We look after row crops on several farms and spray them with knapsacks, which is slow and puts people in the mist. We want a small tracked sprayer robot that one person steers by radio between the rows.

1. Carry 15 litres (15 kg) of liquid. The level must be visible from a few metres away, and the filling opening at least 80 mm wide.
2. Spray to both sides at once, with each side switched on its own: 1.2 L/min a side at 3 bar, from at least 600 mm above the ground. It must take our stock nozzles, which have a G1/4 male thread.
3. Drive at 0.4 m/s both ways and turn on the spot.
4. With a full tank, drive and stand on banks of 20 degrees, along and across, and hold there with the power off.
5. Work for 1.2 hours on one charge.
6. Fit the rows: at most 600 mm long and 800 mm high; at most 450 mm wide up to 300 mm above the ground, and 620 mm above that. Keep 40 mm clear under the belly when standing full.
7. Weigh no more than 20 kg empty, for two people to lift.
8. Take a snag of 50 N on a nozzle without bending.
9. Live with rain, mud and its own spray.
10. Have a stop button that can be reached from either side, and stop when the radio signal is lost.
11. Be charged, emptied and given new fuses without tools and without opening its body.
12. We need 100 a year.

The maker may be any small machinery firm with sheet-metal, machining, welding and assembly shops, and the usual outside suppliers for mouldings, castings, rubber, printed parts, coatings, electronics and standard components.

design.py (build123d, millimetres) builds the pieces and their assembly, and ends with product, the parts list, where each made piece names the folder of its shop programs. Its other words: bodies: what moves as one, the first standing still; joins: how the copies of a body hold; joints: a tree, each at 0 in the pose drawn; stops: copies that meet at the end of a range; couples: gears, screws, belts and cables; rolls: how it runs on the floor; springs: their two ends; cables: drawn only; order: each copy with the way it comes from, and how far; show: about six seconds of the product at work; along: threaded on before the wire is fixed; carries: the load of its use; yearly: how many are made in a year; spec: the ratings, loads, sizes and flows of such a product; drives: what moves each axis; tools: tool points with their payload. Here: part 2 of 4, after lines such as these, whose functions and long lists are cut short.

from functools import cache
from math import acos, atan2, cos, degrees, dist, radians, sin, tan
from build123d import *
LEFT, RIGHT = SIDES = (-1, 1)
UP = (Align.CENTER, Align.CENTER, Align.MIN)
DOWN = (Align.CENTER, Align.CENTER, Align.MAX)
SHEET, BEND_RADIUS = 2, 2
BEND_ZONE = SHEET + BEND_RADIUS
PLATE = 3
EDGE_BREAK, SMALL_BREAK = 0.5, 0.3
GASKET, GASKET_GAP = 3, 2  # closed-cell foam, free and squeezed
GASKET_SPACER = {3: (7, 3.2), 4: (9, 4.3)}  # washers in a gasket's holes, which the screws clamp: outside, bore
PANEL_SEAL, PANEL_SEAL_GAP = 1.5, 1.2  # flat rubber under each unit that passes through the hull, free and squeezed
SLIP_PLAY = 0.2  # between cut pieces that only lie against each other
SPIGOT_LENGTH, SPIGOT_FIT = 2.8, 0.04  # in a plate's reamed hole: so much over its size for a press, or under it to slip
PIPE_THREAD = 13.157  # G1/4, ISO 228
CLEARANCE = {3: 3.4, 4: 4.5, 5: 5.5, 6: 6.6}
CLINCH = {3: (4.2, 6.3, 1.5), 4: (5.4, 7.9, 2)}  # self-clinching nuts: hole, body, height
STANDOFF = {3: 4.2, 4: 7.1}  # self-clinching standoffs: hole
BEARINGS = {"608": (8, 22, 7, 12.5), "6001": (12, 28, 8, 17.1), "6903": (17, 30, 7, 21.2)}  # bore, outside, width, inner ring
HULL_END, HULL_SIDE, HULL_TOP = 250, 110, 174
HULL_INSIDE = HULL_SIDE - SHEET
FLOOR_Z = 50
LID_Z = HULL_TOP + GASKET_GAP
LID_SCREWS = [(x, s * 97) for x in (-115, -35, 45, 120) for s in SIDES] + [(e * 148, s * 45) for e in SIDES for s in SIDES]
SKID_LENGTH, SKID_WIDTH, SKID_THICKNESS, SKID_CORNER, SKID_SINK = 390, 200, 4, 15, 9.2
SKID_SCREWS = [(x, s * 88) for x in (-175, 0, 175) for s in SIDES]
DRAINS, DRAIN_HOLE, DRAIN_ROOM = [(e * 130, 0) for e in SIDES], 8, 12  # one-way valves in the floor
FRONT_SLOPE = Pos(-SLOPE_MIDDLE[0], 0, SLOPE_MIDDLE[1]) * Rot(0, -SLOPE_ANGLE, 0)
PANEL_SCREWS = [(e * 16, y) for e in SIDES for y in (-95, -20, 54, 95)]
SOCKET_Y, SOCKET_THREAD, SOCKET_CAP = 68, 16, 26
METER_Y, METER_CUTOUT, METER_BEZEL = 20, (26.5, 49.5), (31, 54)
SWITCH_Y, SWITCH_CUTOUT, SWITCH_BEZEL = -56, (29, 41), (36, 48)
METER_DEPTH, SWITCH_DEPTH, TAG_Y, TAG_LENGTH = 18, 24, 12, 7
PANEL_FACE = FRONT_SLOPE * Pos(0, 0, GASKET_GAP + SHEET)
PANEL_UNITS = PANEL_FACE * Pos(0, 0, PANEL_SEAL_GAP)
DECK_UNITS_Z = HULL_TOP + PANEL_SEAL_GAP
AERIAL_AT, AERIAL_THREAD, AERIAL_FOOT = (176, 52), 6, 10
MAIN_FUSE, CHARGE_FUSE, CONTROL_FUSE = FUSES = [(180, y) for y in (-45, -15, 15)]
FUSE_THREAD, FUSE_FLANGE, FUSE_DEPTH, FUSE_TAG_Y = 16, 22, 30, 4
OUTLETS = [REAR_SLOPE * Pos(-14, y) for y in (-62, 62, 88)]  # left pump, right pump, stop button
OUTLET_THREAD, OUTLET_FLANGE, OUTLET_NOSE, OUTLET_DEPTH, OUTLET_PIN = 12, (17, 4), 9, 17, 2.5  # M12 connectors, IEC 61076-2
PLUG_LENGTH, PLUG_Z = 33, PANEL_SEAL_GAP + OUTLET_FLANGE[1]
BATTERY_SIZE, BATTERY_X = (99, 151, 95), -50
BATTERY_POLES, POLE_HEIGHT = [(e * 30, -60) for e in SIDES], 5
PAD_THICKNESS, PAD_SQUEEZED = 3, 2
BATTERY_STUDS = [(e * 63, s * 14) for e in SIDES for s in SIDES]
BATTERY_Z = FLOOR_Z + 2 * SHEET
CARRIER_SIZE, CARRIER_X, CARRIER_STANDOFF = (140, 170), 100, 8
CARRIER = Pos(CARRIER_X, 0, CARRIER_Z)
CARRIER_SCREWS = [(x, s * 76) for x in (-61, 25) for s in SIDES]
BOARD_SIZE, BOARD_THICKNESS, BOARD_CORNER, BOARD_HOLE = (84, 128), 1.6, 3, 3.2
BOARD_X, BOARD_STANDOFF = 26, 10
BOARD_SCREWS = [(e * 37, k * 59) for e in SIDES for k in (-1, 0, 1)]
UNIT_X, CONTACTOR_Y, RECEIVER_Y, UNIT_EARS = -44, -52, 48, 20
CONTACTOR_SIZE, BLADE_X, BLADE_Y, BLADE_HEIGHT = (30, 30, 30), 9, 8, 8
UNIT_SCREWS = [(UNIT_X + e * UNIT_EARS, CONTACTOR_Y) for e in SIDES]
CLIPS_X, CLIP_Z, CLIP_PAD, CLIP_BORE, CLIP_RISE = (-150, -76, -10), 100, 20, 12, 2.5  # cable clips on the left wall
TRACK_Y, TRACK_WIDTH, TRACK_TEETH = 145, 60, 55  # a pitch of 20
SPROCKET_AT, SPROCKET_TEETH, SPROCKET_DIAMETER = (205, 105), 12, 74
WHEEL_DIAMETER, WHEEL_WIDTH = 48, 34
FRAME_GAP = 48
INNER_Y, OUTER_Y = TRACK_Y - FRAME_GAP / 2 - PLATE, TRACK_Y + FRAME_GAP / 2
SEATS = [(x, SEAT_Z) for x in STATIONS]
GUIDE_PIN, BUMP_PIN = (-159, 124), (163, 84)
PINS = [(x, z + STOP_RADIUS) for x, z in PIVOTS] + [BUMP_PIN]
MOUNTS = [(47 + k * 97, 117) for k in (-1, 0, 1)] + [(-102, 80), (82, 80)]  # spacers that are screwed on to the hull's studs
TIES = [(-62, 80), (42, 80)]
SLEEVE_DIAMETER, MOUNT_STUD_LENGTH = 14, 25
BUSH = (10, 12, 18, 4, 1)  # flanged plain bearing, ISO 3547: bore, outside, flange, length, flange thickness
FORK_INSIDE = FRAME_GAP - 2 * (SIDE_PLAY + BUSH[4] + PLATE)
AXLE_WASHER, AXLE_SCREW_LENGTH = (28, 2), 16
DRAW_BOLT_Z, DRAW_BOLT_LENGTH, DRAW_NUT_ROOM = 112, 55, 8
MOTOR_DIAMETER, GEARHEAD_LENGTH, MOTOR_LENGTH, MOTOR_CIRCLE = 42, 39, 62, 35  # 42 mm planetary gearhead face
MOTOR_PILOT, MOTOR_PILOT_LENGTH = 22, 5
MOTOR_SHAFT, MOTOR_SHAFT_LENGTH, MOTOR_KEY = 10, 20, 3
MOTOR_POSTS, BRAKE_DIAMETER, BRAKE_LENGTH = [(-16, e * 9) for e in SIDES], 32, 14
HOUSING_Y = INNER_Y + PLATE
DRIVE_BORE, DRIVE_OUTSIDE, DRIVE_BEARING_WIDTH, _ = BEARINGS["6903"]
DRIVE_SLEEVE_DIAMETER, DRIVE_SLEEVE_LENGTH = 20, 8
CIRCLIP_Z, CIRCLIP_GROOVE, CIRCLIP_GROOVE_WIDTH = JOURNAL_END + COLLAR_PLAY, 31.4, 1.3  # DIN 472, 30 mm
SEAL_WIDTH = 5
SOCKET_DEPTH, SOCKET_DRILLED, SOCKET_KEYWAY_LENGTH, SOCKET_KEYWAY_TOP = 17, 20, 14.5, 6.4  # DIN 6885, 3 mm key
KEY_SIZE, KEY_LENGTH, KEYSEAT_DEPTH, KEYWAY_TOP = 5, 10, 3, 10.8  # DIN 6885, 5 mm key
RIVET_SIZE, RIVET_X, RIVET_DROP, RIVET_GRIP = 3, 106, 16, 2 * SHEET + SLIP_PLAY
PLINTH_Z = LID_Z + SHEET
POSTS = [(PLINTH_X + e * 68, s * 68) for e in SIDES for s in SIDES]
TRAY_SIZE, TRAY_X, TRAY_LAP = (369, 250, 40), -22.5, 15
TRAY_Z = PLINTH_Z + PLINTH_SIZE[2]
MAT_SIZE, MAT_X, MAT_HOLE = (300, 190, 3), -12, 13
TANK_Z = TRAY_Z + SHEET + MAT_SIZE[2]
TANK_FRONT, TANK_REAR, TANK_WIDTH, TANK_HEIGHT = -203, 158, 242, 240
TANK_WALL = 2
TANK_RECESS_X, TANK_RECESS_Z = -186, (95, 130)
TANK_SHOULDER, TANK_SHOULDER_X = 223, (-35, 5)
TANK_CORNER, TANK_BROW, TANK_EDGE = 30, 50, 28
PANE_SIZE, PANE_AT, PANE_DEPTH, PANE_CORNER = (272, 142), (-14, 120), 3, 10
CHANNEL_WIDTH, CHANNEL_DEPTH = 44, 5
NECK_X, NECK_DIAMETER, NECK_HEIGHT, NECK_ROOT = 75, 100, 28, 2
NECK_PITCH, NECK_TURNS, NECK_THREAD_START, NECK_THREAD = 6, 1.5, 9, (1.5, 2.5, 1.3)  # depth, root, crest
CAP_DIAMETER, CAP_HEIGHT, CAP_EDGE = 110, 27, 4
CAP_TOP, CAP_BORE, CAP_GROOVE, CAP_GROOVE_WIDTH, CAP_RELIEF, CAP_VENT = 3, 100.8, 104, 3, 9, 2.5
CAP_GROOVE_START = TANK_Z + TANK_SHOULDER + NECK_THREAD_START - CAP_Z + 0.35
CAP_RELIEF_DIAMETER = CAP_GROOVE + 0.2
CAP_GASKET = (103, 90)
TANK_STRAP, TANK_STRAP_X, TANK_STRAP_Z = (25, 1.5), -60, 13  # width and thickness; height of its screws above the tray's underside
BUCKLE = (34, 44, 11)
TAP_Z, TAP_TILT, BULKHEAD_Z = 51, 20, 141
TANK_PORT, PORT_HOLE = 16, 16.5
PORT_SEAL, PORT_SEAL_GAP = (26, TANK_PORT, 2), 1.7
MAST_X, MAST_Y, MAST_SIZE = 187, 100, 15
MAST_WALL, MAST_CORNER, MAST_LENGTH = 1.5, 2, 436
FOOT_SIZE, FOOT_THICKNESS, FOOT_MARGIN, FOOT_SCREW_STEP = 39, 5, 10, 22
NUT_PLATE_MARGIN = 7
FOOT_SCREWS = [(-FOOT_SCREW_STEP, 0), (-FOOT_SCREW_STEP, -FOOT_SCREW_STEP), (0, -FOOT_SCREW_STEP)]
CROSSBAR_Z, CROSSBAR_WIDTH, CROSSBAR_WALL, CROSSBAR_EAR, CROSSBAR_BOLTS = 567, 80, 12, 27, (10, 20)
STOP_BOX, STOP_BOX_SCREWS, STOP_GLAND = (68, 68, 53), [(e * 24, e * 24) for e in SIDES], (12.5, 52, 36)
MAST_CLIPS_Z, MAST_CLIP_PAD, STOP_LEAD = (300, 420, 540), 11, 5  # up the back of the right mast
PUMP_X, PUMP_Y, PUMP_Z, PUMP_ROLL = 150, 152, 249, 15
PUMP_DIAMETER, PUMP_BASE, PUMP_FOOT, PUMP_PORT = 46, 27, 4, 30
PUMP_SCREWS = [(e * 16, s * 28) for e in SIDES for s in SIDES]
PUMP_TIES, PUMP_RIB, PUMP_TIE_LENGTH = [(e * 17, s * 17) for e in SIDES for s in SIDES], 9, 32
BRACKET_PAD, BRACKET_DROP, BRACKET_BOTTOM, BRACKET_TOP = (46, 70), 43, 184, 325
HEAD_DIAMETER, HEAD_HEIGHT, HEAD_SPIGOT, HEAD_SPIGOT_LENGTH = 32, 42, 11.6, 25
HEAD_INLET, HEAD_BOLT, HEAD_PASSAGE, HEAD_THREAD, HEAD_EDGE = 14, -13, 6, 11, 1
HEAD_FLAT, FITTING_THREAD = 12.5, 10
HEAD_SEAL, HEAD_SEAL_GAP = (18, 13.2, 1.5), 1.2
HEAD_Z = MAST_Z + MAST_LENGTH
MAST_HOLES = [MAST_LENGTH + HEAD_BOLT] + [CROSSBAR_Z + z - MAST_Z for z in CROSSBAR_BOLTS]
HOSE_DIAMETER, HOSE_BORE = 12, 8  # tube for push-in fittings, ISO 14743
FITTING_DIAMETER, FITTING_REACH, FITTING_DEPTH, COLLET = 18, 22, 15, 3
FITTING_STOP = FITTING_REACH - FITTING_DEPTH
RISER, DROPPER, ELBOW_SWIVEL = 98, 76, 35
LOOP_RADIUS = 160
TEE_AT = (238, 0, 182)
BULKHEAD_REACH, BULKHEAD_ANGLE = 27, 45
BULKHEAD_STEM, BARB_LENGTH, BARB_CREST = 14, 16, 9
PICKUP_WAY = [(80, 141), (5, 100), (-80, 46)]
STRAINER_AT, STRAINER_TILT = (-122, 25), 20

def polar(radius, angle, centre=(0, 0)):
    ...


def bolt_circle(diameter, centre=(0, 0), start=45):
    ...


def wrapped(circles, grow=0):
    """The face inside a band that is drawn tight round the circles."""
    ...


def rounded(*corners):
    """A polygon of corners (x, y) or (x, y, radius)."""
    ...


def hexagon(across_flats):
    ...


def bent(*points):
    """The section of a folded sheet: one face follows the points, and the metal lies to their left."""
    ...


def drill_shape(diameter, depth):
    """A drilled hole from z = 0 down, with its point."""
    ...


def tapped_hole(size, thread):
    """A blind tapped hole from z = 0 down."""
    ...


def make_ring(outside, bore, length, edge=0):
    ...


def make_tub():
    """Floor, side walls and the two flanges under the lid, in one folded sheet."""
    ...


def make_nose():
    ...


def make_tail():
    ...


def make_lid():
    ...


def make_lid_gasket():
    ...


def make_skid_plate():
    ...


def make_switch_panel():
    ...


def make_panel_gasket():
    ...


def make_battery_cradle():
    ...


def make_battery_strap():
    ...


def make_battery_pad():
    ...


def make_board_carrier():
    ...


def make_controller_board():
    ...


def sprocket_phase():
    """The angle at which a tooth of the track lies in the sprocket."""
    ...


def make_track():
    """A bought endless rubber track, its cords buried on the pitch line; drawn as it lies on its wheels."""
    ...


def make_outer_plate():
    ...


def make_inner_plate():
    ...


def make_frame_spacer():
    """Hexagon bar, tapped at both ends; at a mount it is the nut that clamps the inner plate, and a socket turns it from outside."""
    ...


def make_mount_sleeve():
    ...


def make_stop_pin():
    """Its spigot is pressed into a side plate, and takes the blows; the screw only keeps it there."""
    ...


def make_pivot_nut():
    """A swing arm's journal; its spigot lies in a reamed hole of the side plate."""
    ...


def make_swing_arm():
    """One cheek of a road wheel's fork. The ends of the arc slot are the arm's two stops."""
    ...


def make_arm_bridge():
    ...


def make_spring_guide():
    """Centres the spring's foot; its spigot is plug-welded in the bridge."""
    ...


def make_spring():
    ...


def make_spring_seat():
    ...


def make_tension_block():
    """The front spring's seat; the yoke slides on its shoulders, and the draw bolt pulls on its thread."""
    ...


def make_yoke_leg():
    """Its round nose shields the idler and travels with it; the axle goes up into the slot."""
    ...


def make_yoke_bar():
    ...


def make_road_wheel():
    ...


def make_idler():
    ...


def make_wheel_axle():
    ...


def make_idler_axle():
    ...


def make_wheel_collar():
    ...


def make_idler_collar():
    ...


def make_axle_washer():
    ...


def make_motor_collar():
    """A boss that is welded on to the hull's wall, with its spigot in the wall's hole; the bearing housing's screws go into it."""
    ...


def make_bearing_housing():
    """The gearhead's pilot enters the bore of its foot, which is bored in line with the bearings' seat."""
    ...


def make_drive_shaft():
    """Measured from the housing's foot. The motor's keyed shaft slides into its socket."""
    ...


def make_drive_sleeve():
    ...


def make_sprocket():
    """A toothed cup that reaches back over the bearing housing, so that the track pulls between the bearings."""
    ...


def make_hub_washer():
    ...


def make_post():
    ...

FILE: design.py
def make_tank_mat():
    with BuildPart() as mat:
        with BuildSketch():
            RectangleRounded(*MAT_SIZE[:2], 10)
        extrude(amount=MAT_SIZE[2])
        with Locations(*[(x - MAT_X, y) for x, y in POSTS]):
            Hole(MAT_HOLE / 2)
    return mat.part


def helical(root, crest, root_width, crest_width, start, turns):
    """A thread's ridge of the neck's pitch between two radii, in half turns."""
    with BuildPart() as half_turn:
        with BuildSketch(Plane.XZ):
            add(rounded((root, -root_width / 2), (crest, -crest_width / 2), (crest, crest_width / 2), (root, root_width / 2)))
        sweep(path=Wire([Edge.make_helix(NECK_PITCH, NECK_PITCH / 2, root)]), is_frenet=True)
    return [Pos(0, 0, start + k * NECK_PITCH / 2) * Rot(0, 0, 180 * k) * half_turn.part for k in range(round(2 * turns))]


def tank_body(inset=0, neck=NECK_HEIGHT):
    """The tank's outside, or with an inset the room in it."""
    with BuildPart() as body:
        with BuildSketch(Plane.XZ):
            add(rounded((TANK_RECESS_X, 0, TANK_CORNER), (TANK_REAR, 0, TANK_CORNER), (TANK_REAR, TANK_SHOULDER, TANK_CORNER),
                        (TANK_SHOULDER_X[1], TANK_SHOULDER, TANK_CORNER), (TANK_SHOULDER_X[0], TANK_HEIGHT, TANK_BROW), (TANK_FRONT, TANK_HEIGHT, TANK_BROW),
                        (TANK_FRONT, TANK_RECESS_Z[1], TANK_BROW), (TANK_RECESS_X, TANK_RECESS_Z[0], TANK_CORNER)))
            if inset:
                offset(amount=-inset)
        extrude(amount=TANK_WIDTH / 2 - inset, both=True)
        fillet([e for f in body.faces().filter_by(Plane.XZ) for e in f.edges()], TANK_EDGE - inset)
        grow = inset * tan(radians(22.5))
        for side in SIDES:  # a sunk, clear pane in each side
            with BuildSketch(Plane.XZ.offset(side * (TANK_WIDTH / 2 - inset))):
                with Locations(PANE_AT):
                    RectangleRounded(PANE_SIZE[0] + 2 * grow, PANE_SIZE[1] + 2 * grow, PANE_CORNER + grow)
            extrude(amount=-side * PANE_DEPTH, taper=45, mode=Mode.SUBTRACT)
        with BuildSketch(Plane.XY.offset(TANK_RECESS_Z[0])):  # a stiffening channel up the front
            floor, half = TANK_FRONT + CHANNEL_DEPTH + inset, CHANNEL_WIDTH / 2 + grow
            add(rounded((floor, -half), (floor, half), (floor - 2 * CHANNEL_DEPTH, half + 2 * CHANNEL_DEPTH), (floor - 2 * CHANNEL_DEPTH, -half - 2 * CHANNEL_DEPTH)))
        extrude(amount=TANK_HEIGHT, mode=Mode.SUBTRACT)
        with BuildSketch(Plane.XZ):
            with Locations((NECK_X, TANK_SHOULDER)):
                wall, foot = NECK_DIAMETER / 2 - inset, NECK_DIAMETER / 2 + NECK_ROOT + 0.5
                add(rounded((0, -2 * TANK_WALL), (foot, -2 * TANK_WALL), (foot, -inset), (wall, -inset, NECK_ROOT + inset), (wall, neck), (0, neck)))
        revolve(axis=Axis((NECK_X, 0, 0), (0, 0, 1)))
        if not inset:
            depth, root, crest = NECK_THREAD
            with Locations((NECK_X, 0, TANK_SHOULDER)):
                add(helical(NECK_DIAMETER / 2 - 0.5, NECK_DIAMETER / 2 + depth, root + (root - crest) * 0.5 / depth, crest, NECK_THREAD_START, NECK_TURNS))
    return body.part


def make_tank():
    with BuildPart() as tank:
        add(tank_body())
        add(tank_body(TANK_WALL), mode=Mode.SUBTRACT)
        with Locations(Pos(TANK_RECESS_X, 0, TAP_Z) * Rot(0, 90, 0), Pos(TANK_REAR, 0, BULKHEAD_Z) * Rot(0, 90, 0)):
            Cylinder(PORT_HOLE / 2, 6 * TANK_WALL, mode=Mode.SUBTRACT)
    return tank.part


def make_cap():
    roof = CAP_HEIGHT - CAP_TOP
    with BuildPart() as cap:
        Cylinder(CAP_DIAMETER / 2, CAP_HEIGHT, align=UP)
        fillet(cap.edges().sort_by(Axis.Z)[-1], CAP_EDGE)
        Cylinder(CAP_BORE / 2, roof, align=UP, mode=Mode.SUBTRACT)
        for ridge in helical(CAP_BORE / 2 - 0.5, CAP_GROOVE / 2, CAP_GROOVE_WIDTH, CAP_GROOVE_WIDTH, CAP_GROOVE_START - NECK_PITCH, 3.5):
            add(ridge, mode=Mode.SUBTRACT)
        with Locations((0, 0, roof)):
            Cylinder(CAP_RELIEF_DIAMETER / 2, CAP_RELIEF, align=DOWN, mode=Mode.SUBTRACT)
        Hole(CAP_VENT / 2)
    return cap.part


def make_cap_gasket():
    return make_ring(*CAP_GASKET, GASKET)


# ================================================================ Masts
def make_mast():
    with BuildPart() as mast:
        with BuildSketch():
            RectangleRounded(MAST_SIZE, MAST_SIZE, MAST_CORNER)
            RectangleRounded(MAST_SIZE - 2 * MAST_WALL, MAST_SIZE - 2 * MAST_WALL, MAST_CORNER - MAST_WALL, mode=Mode.SUBTRACT)
        extrude(amount=MAST_LENGTH)
        with Locations(*[Pos(0, 0, z) * Rot(90, 0, 0) for z in MAST_HOLES]):
            Hole(CLEARANCE[4] / 2)
    return mast.part


def make_crossbar():
    """A shallow pan between the masts' tops, on which the stop button stands free."""
    half = MAST_Y - MAST_SIZE / 2
    with BuildPart() as crossbar:
        for plane, side, height, reach in ((Plane.YZ, half, CROSSBAR_EAR, CROSSBAR_WIDTH / 2), (Plane.XZ, CROSSBAR_WIDTH / 2, CROSSBAR_WALL, half)):
            with BuildSketch(plane):
                add(bent((-side, height), (-side, 0), (side, 0), (side, height)))
            extrude(amount=reach - BEND_ZONE, both=True)
        with Locations(*STOP_BOX_SCREWS, *[Pos(0, 0, z) * Rot(90, 0, 0) for z in CROSSBAR_BOLTS]):
            Hole(CLEARANCE[4] / 2)
    return crossbar.part


def make_mast_foot():
    with BuildPart() as foot:
        with BuildSketch():
            with Locations((FOOT_MARGIN, FOOT_MARGIN)):
                RectangleRounded(FOOT_SIZE, FOOT_SIZE, 3, align=(Align.MAX, Align.MAX))
        extrude(amount=FOOT_THICKNESS)
        with Locations((0, 0), *FOOT_SCREWS):  # the hole under the mast vents the weld
            Hole(CLEARANCE[5] / 2)
    return foot.part


def make_nut_plate():
    """Lies under the deck, which the mast's three screws clamp between it and the foot."""
    size = FOOT_SIZE - FOOT_MARGIN + NUT_PLATE_MARGIN
    with BuildPart() as plate:
        with BuildSketch():
            with Locations((NUT_PLATE_MARGIN, NUT_PLATE_MARGIN)):
                RectangleRounded(size, size, 3, align=(Align.MAX, Align.MAX))
        extrude(amount=FOOT_THICKNESS)
        with Locations(*FOOT_SCREWS):
            Hole(5 / 2)
    return plate.part


def pump_place(side):
    """On the pump's axis between its ports; z is the outlet."""
    return Pos(PUMP_X, side * PUMP_Y, PUMP_Z) * Rot(side * PUMP_ROLL, 0, 0)


def pump_base(side):
    """On the face that the pump's feet stand on; z points at the pump."""
    return pump_place(side) * Pos(MAST_X - PUMP_X, -side * PUMP_BASE, 0) * Rot(-90 * side, 0, 0)


def make_pump_bracket():
    """Welded to the mast at both ends; drawn as on the right mast, about its axis."""
    face = MAST_SIZE / 2 + SHEET
    base = Pos(-MAST_X, -MAST_Y, 0) * pump_base(RIGHT)
    middle = (base.position.Y, base.position.Z)
    knee = polar((middle[0] - face) / sin(radians(PUMP_ROLL)), 90 + PUMP_ROLL, middle)
    heel = polar(-BRACKET_DROP, 90 + PUMP_ROLL, middle)
    with BuildPart() as bracket:
        with BuildSketch(Plane.YZ):
            add(bent((face, BRACKET_BOTTOM), (face, heel[1]), heel, knee, (face, BRACKET_TOP)))
        extrude(amount=MAST_SIZE / 2, both=True)
        with BuildSketch(Plane(base)):
            RectangleRounded(*BRACKET_PAD, 4)
            with Locations(*PUMP_SCREWS):
                Circle(CLINCH[4][0] / 2, mode=Mode.SUBTRACT)
        extrude(amount=-SHEET)
    return bracket.part


def make_nozzle_head():
    """Plugs the mast and leads the liquid from its side port up to the nozzle."""
    with BuildPart() as head:
        Cylinder(HEAD_DIAMETER / 2, HEAD_HEIGHT, align=UP)
        Cylinder(HEAD_SPIGOT / 2, HEAD_SPIGOT_LENGTH, align=DOWN)
        chamfer([head.edges().filter_by(GeomType.CIRCLE).sort_by(Axis.Z)[k] for k in (0, -1)], HEAD_EDGE)
        with Locations((0, HEAD_FLAT, 0)):  # a flat for the inlet's sealing washer
            Box(HEAD_DIAMETER, HEAD_DIAMETER, HEAD_HEIGHT, align=(Align.CENTER, Align.MIN, Align.MIN), mode=Mode.SUBTRACT)
        with Locations((0, 0, HEAD_HEIGHT), Pos(0, HEAD_FLAT, HEAD_INLET) * Rot(-90, 0, 0)):
            add(tapped_hole(PIPE_THREAD, HEAD_THREAD), mode=Mode.SUBTRACT)
        with Locations((0, 0, HEAD_HEIGHT)):
            add(drill_shape(HEAD_PASSAGE, HEAD_HEIGHT - HEAD_INLET), mode=Mode.SUBTRACT)
        with Locations(Pos(0, 0, HEAD_BOLT) * Rot(90, 0, 0)):
            Hole(CLEARANCE[4] / 2)
    return head.part


# ================================================================ Bought: standard parts
def shank(size, length):
    with BuildPart() as rod:
        Cylinder(size / 2, length, align=DOWN)
        chamfer(rod.edges().sort_by(Axis.Z)[0], 0.1 * size)
    return rod.part


@cache
def make_button_screw(size, length):  # ISO 7380
    head, height, key = {3: (5.7, 1.65, 2), 4: (7.6, 2.2, 2.5), 5: (9.5, 2.75, 3), 6: (10.5, 3.3, 4)}[size]
    with BuildPart() as screw:
        with BuildSketch(Plane.XZ):
            with BuildLine():
                Polyline((0.65 * key, height), (0, height), (0, 0), (head / 2, 0), (head / 2, 0.15 * height))
                RadiusArc((head / 2, 0.15 * height), (0.65 * key, height), -0.6 * head)
            make_face()
        revolve(axis=Axis.Z)
        add(shank(size, length))
        extrude(Pos(0, 0, height) * hexagon(key), amount=-0.55 * height, mode=Mode.SUBTRACT)
    return screw.part


def make_sunk_screw():  # ISO 10642 M4x10
    with BuildPart() as screw:
        Cone(2, 4.48, 2.48, align=DOWN)
        add(shank(4, 10))
        extrude(hexagon(2.5), amount=-1.8, mode=Mode.SUBTRACT)
    return screw.part


def make_hex_bolt(length):  # ISO 4017 M6
    with BuildPart() as bolt:
        extrude(hexagon(10), amount=4)
        add(shank(6, length))
    return bolt.part


@cache
def make_nut(size, across_flats, height):
    with BuildPart() as nut:
        extrude(hexagon(across_flats), amount=height)
        Hole(size / 2)
    return nut.part


@cache
def make_lock_nut(size):  # ISO 10511
    across_flats, hex_height, height = {4: (7, 3.2, 5), 6: (10, 5.2, 7)}[size]
    with BuildPart() as nut:
        extrude(hexagon(across_flats), amount=hex_height)
        Cylinder(0.47 * across_flats, height, align=UP)
        Hole(size / 2)
    return nut.part


@cache
def make_clinch_nut(size):
    hole, body, height = CLINCH[size]
    with BuildPart() as nut:
        Cylinder(body / 2, height, align=UP)
        Cylinder(hole / 2, 0.9, align=DOWN)
        Hole(size / 2)
    return nut.part


def make_stud(size, length):
    with BuildPart() as stud:
        Cylinder(size / 2, length, align=UP)
        chamfer(stud.edges().sort_by(Axis.Z)[-1], 0.11 * size)
    return stud.part


def make_inner_ring(name):
    bore, _, width, ring = BEARINGS[name]
    return make_ring(ring, bore, width)


def make_outer_ring(name):
    """With its balls and both seals."""
    bore, outside, width, ring = BEARINGS[name]
    with BuildPart() as outer:
        add(make_ring(outside, ring + 0.1, width))
        with Locations((0, 0, 0), (0, 0, width)):
            Cylinder((outside - (ring - bore) * 0.8) / 2, 0.6, mode=Mode.SUBTRACT)
    return outer.part


def make_bush():
    bore, outside, flange, length, rim = BUSH
    with BuildPart() as bush:
        Cylinder(flange / 2, rim, align=UP)
        Cylinder(outside / 2, length - rim, align=DOWN)
        Hole(bore / 2)
    return bush.part


def make_circlip():
    with BuildPart() as clip:
        add(make_ring(CIRCLIP_GROOVE, 25.4, 1.2))
        with Locations((CIRCLIP_GROOVE / 2, 0, 0)):
            Box(10, 5, 4, mode=Mode.SUBTRACT)
    return clip.part


def make_shaft_seal():
    with BuildPart() as seal:
        with BuildSketch(Plane.XZ):
            lip, case = DRIVE_SLEEVE_DIAMETER / 2, DRIVE_OUTSIDE / 2
            Polygon((case, 0), (case, SEAL_WIDTH), (lip + 1, SEAL_WIDTH), (lip, 1.5), (lip, 1), (lip + 1.2, 0.5), (lip + 2, 3.8), (case - 1.2, 3.8), (case - 1.2, 0), align=None)
        revolve(axis=Axis.Z)
    return seal.part


def make_key():
    with BuildPart() as key:
        with BuildSketch(Plane.YZ):
            SlotOverall(KEY_LENGTH, KEY_SIZE, rotation=90)
        extrude(amount=KEY_SIZE)
    return key.part


def make_rivet():
    """As set, with a round head at each end."""
    head, height = 1.75 * RIVET_SIZE, 0.6 * RIVET_SIZE
    with BuildPart() as rivet:
        with BuildSketch(Plane.XZ):
            with BuildLine():
                Polyline((head / 2, 0), (RIVET_SIZE / 2, 0), (RIVET_SIZE / 2, -RIVET_GRIP), (head / 2, -RIVET_GRIP))
                TangentArc((0, height), (head / 2, 0), tangent=(1, 0))
                TangentArc((0, -RIVET_GRIP - height), (head / 2, -RIVET_GRIP), tangent=(1, 0))
                Line((0, height), (0, -RIVET_GRIP - height))
            make_face()
        revolve(axis=Axis.Z)
    return rivet.part


def make_drain_valve():
    """Buttons into the floor, whose underside is at z = 0; its lips let water out and none in."""
    with BuildPart() as valve:
        Cylinder(DRAIN_HOLE / 2, SHEET, align=UP)
        with Locations((0, 0, SHEET)):
            Cylinder(DRAIN_HOLE / 2 + 2, 1, align=UP)
        Cone(DRAIN_HOLE / 2 - 1, DRAIN_HOLE / 2 + 0.8, 3.5, align=DOWN)
        Cylinder(2, 2 * SHEET, align=UP, mode=Mode.SUBTRACT)
        Box(4, 0.4, 3.5, align=DOWN, mode=Mode.SUBTRACT)
    return valve.part


def make_tank_strap():
    """Webbing with its buckle, drawn tight over the tank, whose foot is at z = 0; the ends lie on the tray's side walls."""
    width, thickness = TANK_STRAP
    right = [(TRAY_SIZE[1] / 2 - TANK_EDGE, z, TANK_EDGE) for z in (0, TRAY_Z + TRAY_SIZE[2] - TANK_Z)]
    right.append((TANK_WIDTH / 2 + SLIP_PLAY - TANK_EDGE, TANK_HEIGHT - TANK_EDGE, TANK_EDGE))
    circles = right + [(-y, z, r) for y, z, r in right[::-1]]
    with BuildPart() as strap:
        with BuildSketch(Plane.YZ):
            add(wrapped(circles, thickness))
            add(wrapped(circles), mode=Mode.SUBTRACT)
            Rectangle(2 * TANK_WIDTH, TANK_WIDTH, align=(Align.CENTER, Align.MAX), mode=Mode.SUBTRACT)
        extrude(amount=width / 2, both=True)
        with Locations((0, 0, TANK_HEIGHT)):
            Box(*BUCKLE, align=UP)
        chamfer(strap.edges().group_by(Axis.Z)[-1], 3)
        with Locations(Pos(0, 0, TRAY_Z + TANK_STRAP_Z - TANK_Z) * Rot(90, 0, 0)):
            Hole(CLEARANCE[4] / 2)
    return strap.part


def make_cable_clip(pad, bore):
    """Its adhesive pad lies on z = 0, and the cables run along x."""
    with BuildPart() as clip:
        Box(pad, pad, 2, align=UP)
        with BuildSketch(Plane.YZ):
            with Locations((0, CLIP_RISE + bore / 2)):
                Circle(bore / 2 + 1.2)
                Circle(bore / 2, mode=Mode.SUBTRACT)
                Rectangle(2, bore, align=(Align.CENTER, Align.MIN), mode=Mode.SUBTRACT)
        extrude(amount=4, both=True)
    return clip.part


# ================================================================ Bought: drives and electrics
def make_gear_motor():
    """Gearhead, motor and holding brake; the mounting face is at z = 0."""
    with BuildPart() as motor:
        Cylinder((MOTOR_PILOT - SPIGOT_FIT) / 2, MOTOR_PILOT_LENGTH, align=UP)
        Cylinder(MOTOR_DIAMETER / 2, GEARHEAD_LENGTH, align=DOWN)
        Cylinder(MOTOR_DIAMETER / 2 - 0.5, GEARHEAD_LENGTH + MOTOR_LENGTH, align=DOWN)
        chamfer([motor.edges().sort_by(Axis.Z)[k] for k in (0, -1)], SMALL_BREAK)
        with Locations((0, 0, -GEARHEAD_LENGTH - MOTOR_LENGTH)):
            Cylinder(BRAKE_DIAMETER / 2, BRAKE_LENGTH, align=DOWN)
            with Locations(*MOTOR_POSTS):  # terminals
                Cylinder(1.5, TAG_LENGTH, align=DOWN)
        with Locations(*bolt_circle(MOTOR_CIRCLE, start=0)):
            Hole(2, 8)
        Hole(MOTOR_SHAFT / 2 + 0.03, 16)
    return motor.part


def make_motor_shaft():
    with BuildPart() as shaft:
        with Locations((0, 0, -15.9)):
            Cylinder((MOTOR_SHAFT - 0.02) / 2, MOTOR_SHAFT_LENGTH + 15.9, align=UP)
        chamfer(shaft.edges().sort_by(Axis.Z)[-1], EDGE_BREAK)
        with BuildSketch(Plane.YZ):
            with Locations((0, 13)):
                SlotOverall(12, MOTOR_KEY - 0.02, rotation=90)
        extrude(amount=SOCKET_KEYWAY_TOP - 0.2)
    return shaft.part


def make_battery():
    with BuildPart() as battery:
        with BuildSketch():
            RectangleRounded(*BATTERY_SIZE[:2], 3)
        extrude(amount=BATTERY_SIZE[2])
        with Locations(*[(x, y, BATTERY_SIZE[2]) for x, y in BATTERY_POLES]):
            Cylinder(6, POLE_HEIGHT, align=UP)
    return battery.part


def make_contactor():
    """A moulded case with two screw ears and blade terminals on top."""
    with BuildPart() as unit:
        with BuildSketch():
            RectangleRounded(2 * UNIT_EARS + 8, CONTACTOR_SIZE[1], 3)
        extrude(amount=3)
        Box(*CONTACTOR_SIZE, align=UP)
        with Locations(*[(e * BLADE_X, s * BLADE_Y, CONTACTOR_SIZE[2]) for e in SIDES for s in SIDES]):
            Box(1.2, 6.3, BLADE_HEIGHT, align=UP)
        with Locations((UNIT_EARS, 0), (-UNIT_EARS, 0)):
            Hole(CLEARANCE[3] / 2)
    return unit.part


def make_fuse_holder():
    """With its fuse in; the ribbed cap unscrews from outside."""
    with BuildPart() as holder:
        with Locations((0, 0, 3)):
            Cylinder(9, 14, align=UP)
            chamfer(holder.edges().sort_by(Axis.Z)[-1], 1)
            with PolarLocations(9.5, 12):
                Cylinder(1.2, 14, align=UP, mode=Mode.SUBTRACT)
        Cylinder(FUSE_FLANGE / 2, 3, align=UP)
        Cylinder(FUSE_THREAD / 2, 12, align=DOWN)
        Cylinder(FUSE_THREAD / 2 - 1.5, FUSE_DEPTH, align=DOWN)
        with Locations(*[(0, s * FUSE_TAG_Y, -FUSE_DEPTH) for s in SIDES]):
            Box(6.3, 1, TAG_LENGTH, align=DOWN)
    return holder.part


def make_outlet():
    """A panel socket; its flange bears on the seal at z = 0."""
    with BuildPart() as outlet:
        Cylinder(OUTLET_THREAD / 2, OUTLET_FLANGE[1] + OUTLET_NOSE, align=UP)
        chamfer(outlet.edges().sort_by(Axis.Z)[-1], EDGE_BREAK)
        extrude(hexagon(OUTLET_FLANGE[0]), amount=OUTLET_FLANGE[1])
        Cylinder(OUTLET_THREAD / 2, 12, align=DOWN)
        with Locations(*[(0, s * OUTLET_PIN) for s in SIDES]):
            Cylinder(1, OUTLET_DEPTH, align=DOWN)
    return outlet.part


def make_plug():
    with BuildPart() as plug:
        Cone(7, 5, PLUG_LENGTH, align=UP)
        Cylinder(7.5, 14, align=UP)  # coupling nut
        Cylinder(OUTLET_THREAD / 2, OUTLET_NOSE + 1, align=UP, mode=Mode.SUBTRACT)
    return plug.part


def make_receiver():
    with BuildPart() as receiver:
        Box(46, 26, 15, align=UP)
        chamfer(receiver.edges().group_by(Axis.Z)[-1], 1.5)
        with Locations((16, 0, 15)):
            Box(8, 18, 3, align=UP)
    return receiver.part


def make_panel_unit(cutout, bezel, height, depth, well, well_depth):
    """A snap-in case: its bezel bears on the seal at z = 0."""
    grip = PANEL_SEAL_GAP + SHEET
    with BuildPart() as unit:
        Box(*bezel, height, align=UP)
        chamfer(unit.edges().group_by(Axis.Z)[-1], 1)
        Box(cutout[0] - 0.3, cutout[1] - 0.3, depth, align=DOWN)
        with BuildSketch(Plane.YZ):  # catches
            for s in SIDES:
                add(rounded((s * (cutout[1] / 2 - 1), -grip), (s * (cutout[1] / 2 + 0.5), -grip), (s * (cutout[1] / 2 - 1), -grip - 10)))
        extrude(amount=5, both=True)
        with Locations((0, 0, height)):
            Box(*well, well_depth, align=DOWN, mode=Mode.SUBTRACT)
        with Locations(*[(0, s * TAG_Y, -depth) for s in SIDES]):  # terminals
            Box(6.3, 1, TAG_LENGTH, align=DOWN)
    return unit.part


def make_bezel_seal(cutout, bezel):
    with BuildPart() as seal:
        with BuildSketch():
            Rectangle(*bezel)
            Rectangle(*cutout, mode=Mode.SUBTRACT)
        extrude(amount=PANEL_SEAL)
    return seal.part


def make_rocker():
    with BuildPart() as rocker:
        with BuildSketch(Plane.YZ):
            Polygon((-15, 0), (15, 0), (15, 5), (0, 6.5), (-10, 11), (-15, 9), align=None)
        extrude(amount=11, both=True)
    return rocker.part


def make_charge_socket():
    """With its rubber cap on."""
    with BuildPart() as socket:
        Cylinder(SOCKET_CAP / 2, 3, align=UP)
        fillet(socket.edges().sort_by(Axis.Z)[-1], 2)
        Cylinder(SOCKET_THREAD / 2, 14, align=DOWN)
        with Locations((0, 3.5, -14), (0, -3.5, -14)):
            Cylinder(1.2, 6, align=DOWN)
    return socket.part


def make_stop_switch():
    """In its sealed box, which has two threaded inserts in its base and a gland at the side."""
    with BuildPart() as switch:
        with BuildSketch():
            RectangleRounded(*STOP_BOX[:2], 6)
        extrude(amount=STOP_BOX[2])
        fillet(switch.edges().group_by(Axis.Z)[-1], 3)
        with Locations((0, 0, STOP_BOX[2])):
            Cylinder(14, 7, align=UP)
            Cylinder(6, 7, align=UP, mode=Mode.SUBTRACT)
        with Locations(Pos(STOP_GLAND) * Rot(90, 0, 0)):
            Cylinder(7.5, STOP_GLAND[1] - STOP_BOX[1] / 2, align=UP)
        with Locations(*STOP_BOX_SCREWS):
            Hole(2, 8)
    return switch.part


def make_mushroom():
    with BuildPart() as button:
        with Locations((0, 0, 14)):
            Cylinder(20, 12, align=UP)
        fillet(button.edges().sort_by(Axis.Z)[-1], 8)
        Cylinder(5.95, 14, align=UP)
    return button.part


def make_aerial():
    with BuildPart() as aerial:
        Cylinder(AERIAL_FOOT / 2, 24, align=UP)
        Cone(4.2, 3, 105, align=UP)
        fillet(aerial.edges().sort_by(Axis.Z)[-1], 2)
        Cylinder(AERIAL_THREAD / 2, 10, align=DOWN)
    return aerial.part


# ================================================================ Bought: the liquid's way
def make_pump_head():
    """Along x, with the outlet toward +z. Both ports are push-in sockets, whose collets grip the hoses."""
    with BuildPart() as head:
        with BuildSketch(Plane.YZ.offset(-13)):
            RectangleRounded(42, 42, 10)
            with Locations(*PUMP_TIES):
                Circle(PUMP_RIB / 2)
                Circle(CLEARANCE[3] / 2, mode=Mode.SUBTRACT)
        extrude(amount=26)
        with BuildSketch(Plane.YZ.offset(-13)):  # cover of the bypass valve and the pressure switch
            RectangleRounded(26, 34, 6)
        extrude(amount=-13, taper=6)
        Cylinder(FITTING_DIAMETER / 2, 2 * PUMP_PORT)
        with BuildSketch(Plane.YZ.offset(-26)):  # well of the valve's setting screw
            Circle(4)
        extrude(amount=3, mode=Mode.SUBTRACT)
        Hole(HOSE_BORE / 2)
        with Locations((0, 0, PUMP_PORT), (0, 0, -PUMP_PORT)):
            Hole(HOSE_DIAMETER / 2, FITTING_DEPTH)
        with Locations((0, 0, PUMP_PORT), (0, 0, -PUMP_PORT - COLLET)):
            add(make_collet())
    return head.part


def make_pump_tie():
    """One of the screws that run through the head's corner ribs into the pump's housing."""
    with BuildPart() as screw:
        Cylinder(3.2, 2.4, align=UP)
        fillet(screw.edges().sort_by(Axis.Z)[-1], 1.2)
        add(shank(3, PUMP_TIE_LENGTH))
        with Locations((0, 0, 2.4)):
            with PolarLocations(0, 2, angular_range=180):
                Box(3.2, 0.8, 1.4, align=DOWN, mode=Mode.SUBTRACT)
    return screw.part


def make_pump_motor():
    """Wobble-plate housing, motor can and feet, which lie toward +y."""
    with BuildPart() as motor:
        with BuildSketch(Plane.YZ.offset(13)):
            RectangleRounded(PUMP_DIAMETER, PUMP_DIAMETER, 14)
            with Locations(*PUMP_TIES):
                Circle(PUMP_RIB / 2)
        extrude(amount=17)
        with BuildSketch(Plane.YZ.offset(13)):
            with Locations(*PUMP_TIES):
                Circle(3 / 2)
        extrude(amount=8, mode=Mode.SUBTRACT)
        with BuildSketch(Plane.YZ.offset(30)):
            Circle(PUMP_DIAMETER / 2 - 0.5)
        extrude(amount=44)
        fillet(motor.edges().sort_by(Axis.X)[-1], 5)
        with BuildSketch(Plane.XZ.offset(-PUMP_BASE)):
            with Locations((MAST_X - PUMP_X, 0)):
                Rectangle(44, 30)
                with GridLocations(32, 0, 2, 1):
                    SlotOverall(68, 12, rotation=90)
                with Locations(*PUMP_SCREWS):
                    Circle(CLEARANCE[4] / 2, mode=Mode.SUBTRACT)
        extrude(amount=PUMP_FOOT)
        with Locations((MAST_X - PUMP_X, PUMP_BASE - 5, 0)):
            Box(44, 8, 20)
        with BuildSketch(Plane.XY):  # room for the rotor
            Polygon((13, 0), (71, 0), (71, 2.55), (66, 2.55), (66, 15), (34, 15), (34, 2.55), (27, 2.55), (27, 15), (13, 15), align=None)
        revolve(axis=Axis.X, mode=Mode.SUBTRACT)
    return motor.part


def make_pump_rotor():
    with BuildPart() as rotor:
        with BuildSketch(Plane.XY):
            Polygon((20, 0), (70.9, 0), (70.9, 2.5), (64, 2.5), (64, 14.5), (34.1, 14.5), (34.1, 2.5), (20, 2.5), align=None)
        revolve(axis=Axis.X)
        with Locations(Pos(21, 0, 0) * Rot(0, 84, 0)):  # wobble cam
            Cylinder(12, 6)
    return rotor.part


def make_fitting(*ways):
    """A push-in fitting with a socket along each of the rotations given."""
    with BuildPart() as fitting:
        with Locations(*ways):
            Cylinder(FITTING_DIAMETER / 2, FITTING_REACH, align=UP)
        Sphere(FITTING_DIAMETER / 2 + 0.6, rotation=(0, 90, 0))
        Sphere(HOSE_BORE / 2 + 1.8, rotation=(0, 90, 0), mode=Mode.SUBTRACT)
        with Locations(*ways):
            Cylinder(HOSE_BORE / 2, FITTING_REACH, align=UP, mode=Mode.SUBTRACT)
        with Locations(*[way * Pos(0, 0, FITTING_STOP) for way in ways]):
            Cylinder(HOSE_DIAMETER / 2, FITTING_DEPTH, align=UP, mode=Mode.SUBTRACT)
    return fitting.part


def make_collet():
    return make_ring(FITTING_DIAMETER + 2, HOSE_DIAMETER + 0.2, COLLET, 0.6)


def make_inlet_fitting():
    """Male G1/4 to push-in; the thread starts at z = 0."""
    with BuildPart() as fitting:
        Cylinder(PIPE_THREAD / 2, FITTING_THREAD, align=DOWN)
        extrude(hexagon(19), amount=8)
        Cylinder(FITTING_DIAMETER / 2, FITTING_REACH, align=UP)
        Hole(HOSE_BORE / 2)
        with Locations((0, 0, FITTING_REACH)):
            Hole(HOSE_DIAMETER / 2, FITTING_DEPTH)
    return fitting.part


NOZZLE_AIM = Pos(0, 0, 22) * Rot(-75, 0, 0)  # outward and 15 degrees up


def make_nozzle_body():
    with BuildPart() as body:
        Cylinder(PIPE_THREAD / 2, FITTING_THREAD, align=DOWN)
        extrude(hexagon(19), amount=6)
        Cylinder(7.5, 31, align=UP)
        with Locations(NOZZLE_AIM):
            Cylinder(7, 24, align=UP)
            Cylinder(6.5, 18, align=DOWN)  # drip stop
            Cylinder(3, 24, align=UP, mode=Mode.SUBTRACT)
        with Locations((0, 0, 26)):
            Cylinder(3.5, 40, align=DOWN, mode=Mode.SUBTRACT)
    return body.part


def make_nozzle_cap():
    with BuildPart() as cap:
        with BuildSketch():
            RegularPolygon(11, 12)
        extrude(amount=14)
        with Locations((0, 0, 14)):
            Cone(6, 4, 4, align=UP)
        Cylinder(7, 10, align=UP, mode=Mode.SUBTRACT)
        Cylinder(3, 15, align=UP, mode=Mode.SUBTRACT)
        Hole(0.75)
    return cap.part


BULKHEAD_BEND = Pos(BULKHEAD_REACH, 0, 0) * Rot(0, 90 + BULKHEAD_ANGLE, 0)


def barb():
    """A hose tail along z, with two ridges."""
    with BuildPart() as tail:
        Cylinder(HOSE_BORE / 2, BARB_LENGTH, align=UP)
        with Locations((0, 0, BARB_LENGTH - 5), (0, 0, BARB_LENGTH - 10)):
            Cone(BARB_CREST / 2, HOSE_BORE / 2, 4, align=UP)
    return tail.part


def make_bulkhead():
    """Along x; its flange bears on the seal at x = 0."""
    with BuildPart() as bulkhead:
        with BuildSketch(Plane.YZ):
            add(hexagon(24))
        extrude(amount=6)
        with Locations(Rot(0, 90, 0)):
            Cylinder(FITTING_DIAMETER / 2 - 1, BULKHEAD_REACH, align=UP)
            Cylinder(TANK_PORT / 2, BULKHEAD_STEM, align=DOWN)
        with Locations(Pos(-BULKHEAD_STEM, 0, 0) * Rot(0, -90, 0)):
            add(barb())
        with Locations(BULKHEAD_BEND):
            Sphere(FITTING_DIAMETER / 2 + 0.5)
            Cylinder(FITTING_DIAMETER / 2, FITTING_REACH, align=UP)
            Sphere(4, mode=Mode.SUBTRACT)
            Cylinder(3.2, FITTING_REACH, align=UP, mode=Mode.SUBTRACT)
        with Locations(BULKHEAD_BEND * Pos(0, 0, FITTING_REACH)):
            Cylinder(HOSE_DIAMETER / 2, FITTING_DEPTH, align=DOWN, mode=Mode.SUBTRACT)
        with Locations(Pos(BULKHEAD_REACH, 0, 0) * Rot(0, 90, 0)):
            Cylinder(3.2, 3 * BULKHEAD_REACH, align=DOWN, mode=Mode.SUBTRACT)
    return bulkhead.part


def make_strainer():
    """The hose's barb points to +z."""
    with BuildPart() as strainer:
        Cylinder(13, 32, align=DOWN)
        fillet(strainer.edges().filter_by(GeomType.CIRCLE), 4)
        add(barb())
        with Locations((0, 0, -27)):
            Cylinder(9, 22, align=UP, mode=Mode.SUBTRACT)
            Cylinder(3.2, 50, align=UP, mode=Mode.SUBTRACT)
        with Locations((0, 0, -16)):
            with PolarLocations(11, 6):
                Box(8, 5, 16, mode=Mode.SUBTRACT)
    return strainer.part


TAP_BARREL = Pos(-22, 0, 0) * Rot(0, TAP_TILT - 90, 0)
TAP_SPOUT = TAP_BARREL * Pos(0, 0, 11) * Rot(0, -90, 0)


def make_tap():
    """Its flange bears on the seal at x = 0, and it stands toward -x."""
    with BuildPart() as tap:
        with BuildSketch(Plane.YZ):
            RegularPolygon(15, 8)
        extrude(amount=-13)
        with Locations(Rot(0, 90, 0)):
            Cylinder(TANK_PORT / 2, BULKHEAD_STEM, align=UP)
            Cylinder(9.5, 24, align=DOWN)
        with Locations(TAP_BARREL * Pos(0, 0, -4)):
            Cylinder(11, 24, align=UP)
        with Locations(TAP_SPOUT):
            Cylinder(6, 28, align=UP)
            Cylinder(3.5, 28, align=UP, mode=Mode.SUBTRACT)
        with Locations(TAP_BARREL):
            Cylinder(7, 20, align=UP, mode=Mode.SUBTRACT)
        with Locations(Pos(-24, 0, 0) * Rot(0, 90, 0)):
            Cylinder(4, 50, align=UP, mode=Mode.SUBTRACT)
    return tap.part


def make_tap_knob():
    """With its hollow plug; the port stands a quarter turn from the spout."""
    with BuildPart() as knob:
        with Locations((0, 0, 20.1)):
            Cylinder(20, 16, align=UP)
        fillet(knob.edges().filter_by(GeomType.CIRCLE), 2.5)
        with Locations((0, 0, 20)):
            with PolarLocations(21, 16):
                Cylinder(2, 17, align=UP, mode=Mode.SUBTRACT)
        with Locations((0, 0, 0.1)):
            Cylinder(6.98, 21, align=UP)
        Cylinder(4.5, 18, align=UP, mode=Mode.SUBTRACT)
        with Locations(Pos(0, 0, 13) * Rot(90, 0, 0)):
            Cylinder(3.5, 10, align=UP, mode=Mode.SUBTRACT)
    return knob.part


def make_hose(start, end, *way, lead=FITTING_DEPTH + COLLET):
    """A hose from one socket's floor to another's; each place has its z axis out of the socket."""
    out, back = Plane(start).z_dir, Plane(end).z_dir
    first, last = start.position + out * lead, end.position + back * lead
    with BuildPart() as hose:
        with BuildLine():
            Line(start.position, first)
            Spline(first, *way, last, tangents=(out, -back), tangent_scalars=(1, 1))
            Line(last, end.position)
        with BuildSketch(Plane(start)):
            Circle(HOSE_DIAMETER / 2)
            Circle(HOSE_BORE / 2, mode=Mode.SUBTRACT)
        sweep()
    return hose.part


def make_straight_hose(elbow):
    return make_ring(HOSE_DIAMETER, HOSE_BORE, elbow - FITTING_STOP - (PUMP_PORT - FITTING_DEPTH))


ELBOW_WAYS = (Rot(180, 0, 0), Rot(-90, 0, 0))
TEE_WAYS = (Rot(90, 0, 0), Rot(-90, 0, 0), Rot(0, 0, 0))
SOCKET_FLOOR = Pos(0, 0, FITTING_STOP)
TANK = Pos(0, 0, TANK_Z)
BULKHEAD = TANK * Pos(TANK_REAR + PORT_SEAL_GAP, 0, BULKHEAD_Z)
TAP = TANK * Pos(TANK_RECESS_X - PORT_SEAL_GAP, 0, TAP_Z)
PORTS = (TAP * Rot(0, 90, 0), BULKHEAD * Rot(0, -90, 0))  # z points into the tank
STRAINER = TANK * Pos(STRAINER_AT[0], 0, STRAINER_AT[1]) * Rot(0, 90 - STRAINER_TILT, 0)


def facing(side):
    """Turns what is drawn for the right side round to the left."""
    return Rot(0, 0, 90 - 90 * side)


def upper_elbow(side):
    return pump_place(side) * Pos(0, 0, RISER) * facing(side)

def lower_elbow(side):
    return pump_place(side) * Pos(0, 0, -DROPPER) * Rot(180, 0, 0) * Rot(0, 0, side * ELBOW_SWIVEL - 90)


def nozzle_head(side):
    return Pos(MAST_X, side * MAST_Y, HEAD_Z) * facing(side)


def head_inlet(side):
    return nozzle_head(side) * Pos(0, HEAD_FLAT + HEAD_SEAL_GAP, HEAD_INLET) * Rot(-90, 0, 0)


def head_outlet(side):
    return nozzle_head(side) * Pos(0, 0, HEAD_HEIGHT + HEAD_SEAL_GAP)


def make_loop_hose(side):
    """From a pump up to its nozzle head, in a wide bow."""
    start = upper_elbow(side) * ELBOW_WAYS[1] * SOCKET_FLOOR
    mouth = (start * Pos(0, 0, FITTING_DEPTH + COLLET)).position
    centre = polar(LOOP_RADIUS, 90 + PUMP_ROLL, (abs(mouth.Y), mouth.Z))
    bow = [(PUMP_X, *polar(LOOP_RADIUS, angle, centre)) for angle in (-50, -25, 0)]
    end = head_inlet(side) * SOCKET_FLOOR
    top = (end * Pos(0, 0, FITTING_DEPTH + COLLET)).position
    reach, rise = bow[-1][1] - abs(top.Y), top.Z - bow[-1][2]
    bow += [(PUMP_X + (MAST_X - PUMP_X) * sin(radians(a)) ** 2, abs(top.Y) + reach * cos(radians(a)), bow[-1][2] + rise * sin(radians(a))) for a in (30, 60)]
    return make_hose(start, end, *[(x, side * y, z) for x, y, z in bow])


def make_feed_hose(side):
    """From the tee round the tail to a pump's inlet."""
    return make_hose(Pos(TEE_AT) * TEE_WAYS[side > 0] * SOCKET_FLOOR, lower_elbow(side) * ELBOW_WAYS[1] * SOCKET_FLOOR, (TEE_AT[0] - 6, side * 100, 174))


def make_down_hose():
    return make_hose(BULKHEAD * BULKHEAD_BEND * SOCKET_FLOOR, Pos(TEE_AT) * SOCKET_FLOOR, (TEE_AT[0] - 6, 0, 280))


def make_pickup_hose():
    return make_hose(BULKHEAD * Pos(-BULKHEAD_STEM, 0, 0) * Rot(0, -90, 0), STRAINER, *[(x, 0, TANK_Z + z) for x, z in PICKUP_WAY])


# ================================================================ Assembly
def outward(side, at, y):
    """A place at (x, z), y from the middle, whose z axis points away from the hull."""
    return Pos(at[0], side * y, at[1]) * Rot(-90 * side, 0, 0)


def inward(side, at, y):
    return Pos(at[0], side * y, at[1]) * Rot(90 * side, 0, 0)


def both_faces(side, at, half):
    """The inner, then the outer place, half from the track's middle and facing away from it."""
    return inward(side, at, TRACK_Y - half), outward(side, at, TRACK_Y + half)


def pin_places(side, half):
    """Both faces of each stop, and last the yoke's guide pin, which only the outer plate has."""
    return [place for at in PINS for place in both_faces(side, at, half)] + [outward(side, GUIDE_PIN, TRACK_Y + half)]


def upright(side, y, at=(0, 0), thickness=PLATE):
    """For a flat piece drawn in x and z, whose inner face is y from the middle."""
    return Pos(at[0], side * (y + thickness / 2) + thickness / 2, at[1]) * Rot(90, 0, 0)


def turned(side, y):
    """On the sprocket's axis, turned with it."""
    return Pos(SPROCKET_AT[0], side * y, SPROCKET_AT[1]) * Rot(0, -sprocket_phase(), 0) * Rot(-90 * side, 0, 0)


def under(x, y, z):
    return Pos(x, y, z) * Rot(180, 0, 0)


def under_mast(side, z):
    """For a plate drawn with its screws toward -x and -y."""
    return Pos(MAST_X, side * MAST_Y, z) * Rot(0, 0, 45 * (side - 1))


if __name__ == "__main__":
    track, outer_plate, inner_plate, mount_stud = make_track(), make_outer_plate(), make_inner_plate(), make_stud(5, MOUNT_STUD_LENGTH)
    spacer, sleeve, stop_pin, pivot_nut, bush = make_frame_spacer(), make_mount_sleeve(), make_stop_pin(), make_pivot_nut(), make_bush()
    swing_arm, bridge, spring, spring_seat, tension_block = make_swing_arm(), make_arm_bridge(), make_spring(), make_spring_seat(), make_tension_block()
    road_wheel, wheel_axle, wheel_collar, wheel_washer = make_road_wheel(), make_wheel_axle(), make_wheel_collar(), make_ring(15, 5.3, 1.2)
    idler, idler_axle, idler_collar, axle_washer = make_idler(), make_idler_axle(), make_idler_collar(), make_axle_washer()
    yoke_leg, yoke_bar, draw_bolt, axle_bolt = make_yoke_leg(), make_yoke_bar(), make_hex_bolt(DRAW_BOLT_LENGTH), make_hex_bolt(AXLE_SCREW_LENGTH)
    spring_guide, nut_plate, cable_clip, mast_clip = make_spring_guide(), make_nut_plate(), make_cable_clip(CLIP_PAD, CLIP_BORE), make_cable_clip(MAST_CLIP_PAD, STOP_LEAD)
    fuse_holder, gasket_spacer = make_fuse_holder(), {size: make_ring(*ring, GASKET_GAP) for size, ring in GASKET_SPACER.items()}
    outlet, plug, drain_valve, rivet, pump_tie = make_outlet(), make_plug(), make_drain_valve(), make_rivet(), make_pump_tie()
    inner_ring, outer_ring = {name: make_inner_ring(name) for name in BEARINGS}, {name: make_outer_ring(name) for name in BEARINGS}
    gear_motor, motor_shaft, motor_collar, housing = make_gear_motor(), make_motor_shaft(), make_motor_collar(), make_bearing_housing()
    drive_shaft, drive_sleeve, sprocket, hub_washer = make_drive_shaft(), make_drive_sleeve(), make_sprocket(), make_hub_washer()
    circlip, seal, key = make_circlip(), make_shaft_seal(), make_key()
    post, mast, mast_foot, bracket, head = make_post(), make_mast(), make_mast_foot(), make_pump_bracket(), make_nozzle_head()
    pump_head, pump_motor, pump_rotor = make_pump_head(), make_pump_motor(), make_pump_rotor()
    elbow, collet, inlet_fitting, nozzle_body, nozzle_cap = make_fitting(*ELBOW_WAYS), make_collet(), make_inlet_fitting(), make_nozzle_body(), make_nozzle_cap()
    riser, dropper = make_straight_hose(RISER), make_straight_hose(DROPPER)
    lock_nut, stud, sunk_screw, port_nut = make_lock_nut(4), make_stud(4, 12), make_sunk_screw(), make_nut(TANK_PORT, 24, 7)
    carrier_standoff, board_standoff = make_ring(STANDOFF[4], 4, CARRIER_STANDOFF), make_ring(STANDOFF[3], 3, BOARD_STANDOFF)
    mouth = Pos(0, 0, FITTING_REACH)
    wheel_seat, idler_seat = WHEEL_WIDTH / 2 - BEARINGS["608"][2], WHEEL_WIDTH / 2 - BEARINGS["6001"][2]
    frame_face, fork_face = FRAME_GAP / 2 + PLATE, FORK_INSIDE / 2 + PLATE

    assembly = Compound(children=[
        make_tub(),  # Tub-1
        make_nose(),  # Nose-1
        make_tail(),  # Tail-1
        *[under(x, y, HULL_TOP - SHEET) * make_clinch_nut(4) for x, y in LID_SCREWS],  # Lid nut
        *[under_mast(s, HULL_TOP - SHEET - FOOT_THICKNESS) * nut_plate for s in SIDES],  # Nut plate
        *[Pos(x, y, FLOOR_Z + SHEET) * make_clinch_nut(4) for x, y in SKID_SCREWS],  # Skid nut
        *[outward(s, at, HULL_INSIDE) * mount_stud for s in SIDES for at in MOUNTS],  # Mount stud
        *[Pos(x, y, FLOOR_Z) * drain_valve for x, y in DRAINS],  # Drain valve
        *[FRONT_SLOPE * under(x, y, -SHEET) * make_clinch_nut(3) for x, y in PANEL_SCREWS],  # Panel nut
        *[Pos(BATTERY_X + x, y, FLOOR_Z) * stud for x, y in BATTERY_STUDS],  # Battery stud
        *[Pos(CARRIER_X + x, y, FLOOR_Z) * carrier_standoff for x, y in CARRIER_SCREWS],  # Carrier standoff
        under(0, 0, FLOOR_Z - SKID_THICKNESS) * make_skid_plate(),  # Skid plate-1
        *[under(x, y, FLOOR_Z - SKID_THICKNESS + 0.12) * sunk_screw for x, y in SKID_SCREWS],  # Skid screw
        Pos(0, 0, HULL_TOP) * make_lid_gasket(),  # Lid gasket-1
        *[Pos(x, y, HULL_TOP) * gasket_spacer[4] for x, y in LID_SCREWS],  # Lid spacer
        Pos(0, 0, LID_Z) * make_lid(),  # Lid-1
        *[Pos(x, y, PLINTH_Z) * make_button_screw(4, 10) for x, y in LID_SCREWS],  # Lid screw

        FRONT_SLOPE * make_panel_gasket(),  # Panel gasket-1
        *[FRONT_SLOPE * Pos(x, y) * gasket_spacer[3] for x, y in PANEL_SCREWS],  # Panel spacer
        FRONT_SLOPE * Pos(0, 0, GASKET_GAP) * make_switch_panel(),  # Switch panel-1
        *[PANEL_FACE * Pos(x, y) * make_button_screw(3, 8) for x, y in PANEL_SCREWS],  # Panel screw
        PANEL_UNITS * Pos(0, SOCKET_Y) * make_charge_socket(),  # Charge socket-1
        PANEL_FACE * Pos(0, SOCKET_Y) * make_ring(SOCKET_CAP - 2, SOCKET_THREAD, PANEL_SEAL),  # Socket seal-1
        PANEL_FACE * under(0, SOCKET_Y, -SHEET) * make_nut(SOCKET_THREAD, 19, 3),  # Socket nut-1
        PANEL_UNITS * Pos(0, METER_Y) * make_panel_unit(METER_CUTOUT, METER_BEZEL, 2, METER_DEPTH, (20, 42), 1),  # Voltmeter-1
        PANEL_FACE * Pos(0, METER_Y) * make_bezel_seal(METER_CUTOUT, METER_BEZEL),  # Voltmeter seal-1
        PANEL_UNITS * Pos(0, SWITCH_Y) * make_panel_unit(SWITCH_CUTOUT, SWITCH_BEZEL, 3, SWITCH_DEPTH, (22.4, 30.4), 3),  # Main switch-1
        PANEL_UNITS * Pos(0, SWITCH_Y) * make_rocker(),  # Main switch rocker-1
        PANEL_FACE * Pos(0, SWITCH_Y) * make_bezel_seal(SWITCH_CUTOUT, SWITCH_BEZEL),  # Main switch seal-1
        Pos(*AERIAL_AT, DECK_UNITS_Z) * make_aerial(),  # Aerial-1
        Pos(*AERIAL_AT, HULL_TOP) * make_ring(AERIAL_FOOT, AERIAL_THREAD, PANEL_SEAL),  # Aerial seal-1
        under(*AERIAL_AT, HULL_TOP - SHEET) * make_nut(AERIAL_THREAD, 8, 2),  # Aerial nut-1
        Pos(*MAIN_FUSE, DECK_UNITS_Z) * fuse_holder,  # Main fuse-1
        Pos(*CHARGE_FUSE, DECK_UNITS_Z) * fuse_holder,  # Charge fuse-1
        Pos(*CONTROL_FUSE, DECK_UNITS_Z) * fuse_holder,  # Control fuse-1
        *[Pos(x, y, HULL_TOP) * make_ring(FUSE_FLANGE, FUSE_THREAD, PANEL_SEAL) for x, y in FUSES],  # Fuse seal
        *[under(x, y, HULL_TOP - SHEET) * make_nut(FUSE_THREAD, 19, 3) for x, y in FUSES],  # Fuse nut
        *[place * Pos(0, 0, PANEL_SEAL_GAP) * outlet for place in OUTLETS[:2]],  # Pump socket
        *[place * Pos(0, 0, PLUG_Z) * plug for place in OUTLETS[:2]],  # Pump plug
        OUTLETS[2] * Pos(0, 0, PANEL_SEAL_GAP) * outlet,  # Stop socket-1
        OUTLETS[2] * Pos(0, 0, PLUG_Z) * plug,  # Stop plug-1
        *[place * make_ring(OUTLET_FLANGE[0], OUTLET_THREAD, PANEL_SEAL) for place in OUTLETS],  # Outlet seal
        *[place * under(0, 0, -SHEET) * make_nut(OUTLET_THREAD, 18, 6) for place in OUTLETS],  # Outlet nut

        Pos(BATTERY_X, 0, FLOOR_Z + SHEET) * make_battery_cradle(),  # Battery cradle-1
        Pos(BATTERY_X, 0, BATTERY_Z) * make_battery(),  # Battery-1
        Pos(BATTERY_X, 0, BATTERY_Z + BATTERY_SIZE[2] + PAD_SQUEEZED - PAD_THICKNESS) * make_battery_pad(),  # Battery pad-1
        Pos(BATTERY_X, 0, BATTERY_Z) * make_battery_strap(),  # Battery strap-1
        *[Pos(BATTERY_X + x, y, BATTERY_Z + SHEET) * lock_nut for x, y in BATTERY_STUDS],  # Strap nut
        CARRIER * make_board_carrier(),  # Board carrier-1
        *[CARRIER * Pos(x, y, SHEET) * make_button_screw(4, 8) for x, y in CARRIER_SCREWS],  # Carrier screw
        *[CARRIER * Pos(BOARD_X + x, y) * board_standoff for x, y in BOARD_SCREWS],  # Board standoff
        CARRIER * Pos(BOARD_X, 0, BOARD_STANDOFF) * make_controller_board(),  # Controller board-1
        *[CARRIER * Pos(BOARD_X + x, y, BOARD_STANDOFF + BOARD_THICKNESS) * make_button_screw(3, 8) for x, y in BOARD_SCREWS],  # Board screw
        CARRIER * Pos(UNIT_X, CONTACTOR_Y, SHEET) * make_contactor(),  # Contactor-1
        *[CARRIER * under(x, y, 0) * make_clinch_nut(3) for x, y in UNIT_SCREWS],  # Unit nut
        *[CARRIER * Pos(x, y, SHEET + 3) * make_button_screw(3, 8) for x, y in UNIT_SCREWS],  # Unit screw
        CARRIER * Pos(UNIT_X, RECEIVER_Y, SHEET) * make_receiver(),  # Receiver-1
        *[inward(LEFT, (x, CLIP_Z), HULL_INSIDE) * cable_clip for x in CLIPS_X],  # Cable clip

        *[upright(s, INNER_Y) * inner_plate for s in SIDES],  # Inner plate
        *[upright(s, OUTER_Y) * outer_plate for s in SIDES],  # Outer plate
        *[outward(s, at, HULL_SIDE) * sleeve for s in SIDES for at in MOUNTS],  # Mount sleeve
        *[outward(s, at, HOUSING_Y) * spacer for s in SIDES for at in MOUNTS + TIES],  # Frame spacer
        *[outward(s, at, OUTER_Y + PLATE) * make_button_screw(5, 12) for s in SIDES for at in SEATS + MOUNTS + TIES],  # Outer screw
        *[inward(s, at, INNER_Y) * make_button_screw(5, 12) for s in SIDES for at in SEATS + TIES],  # Inner screw
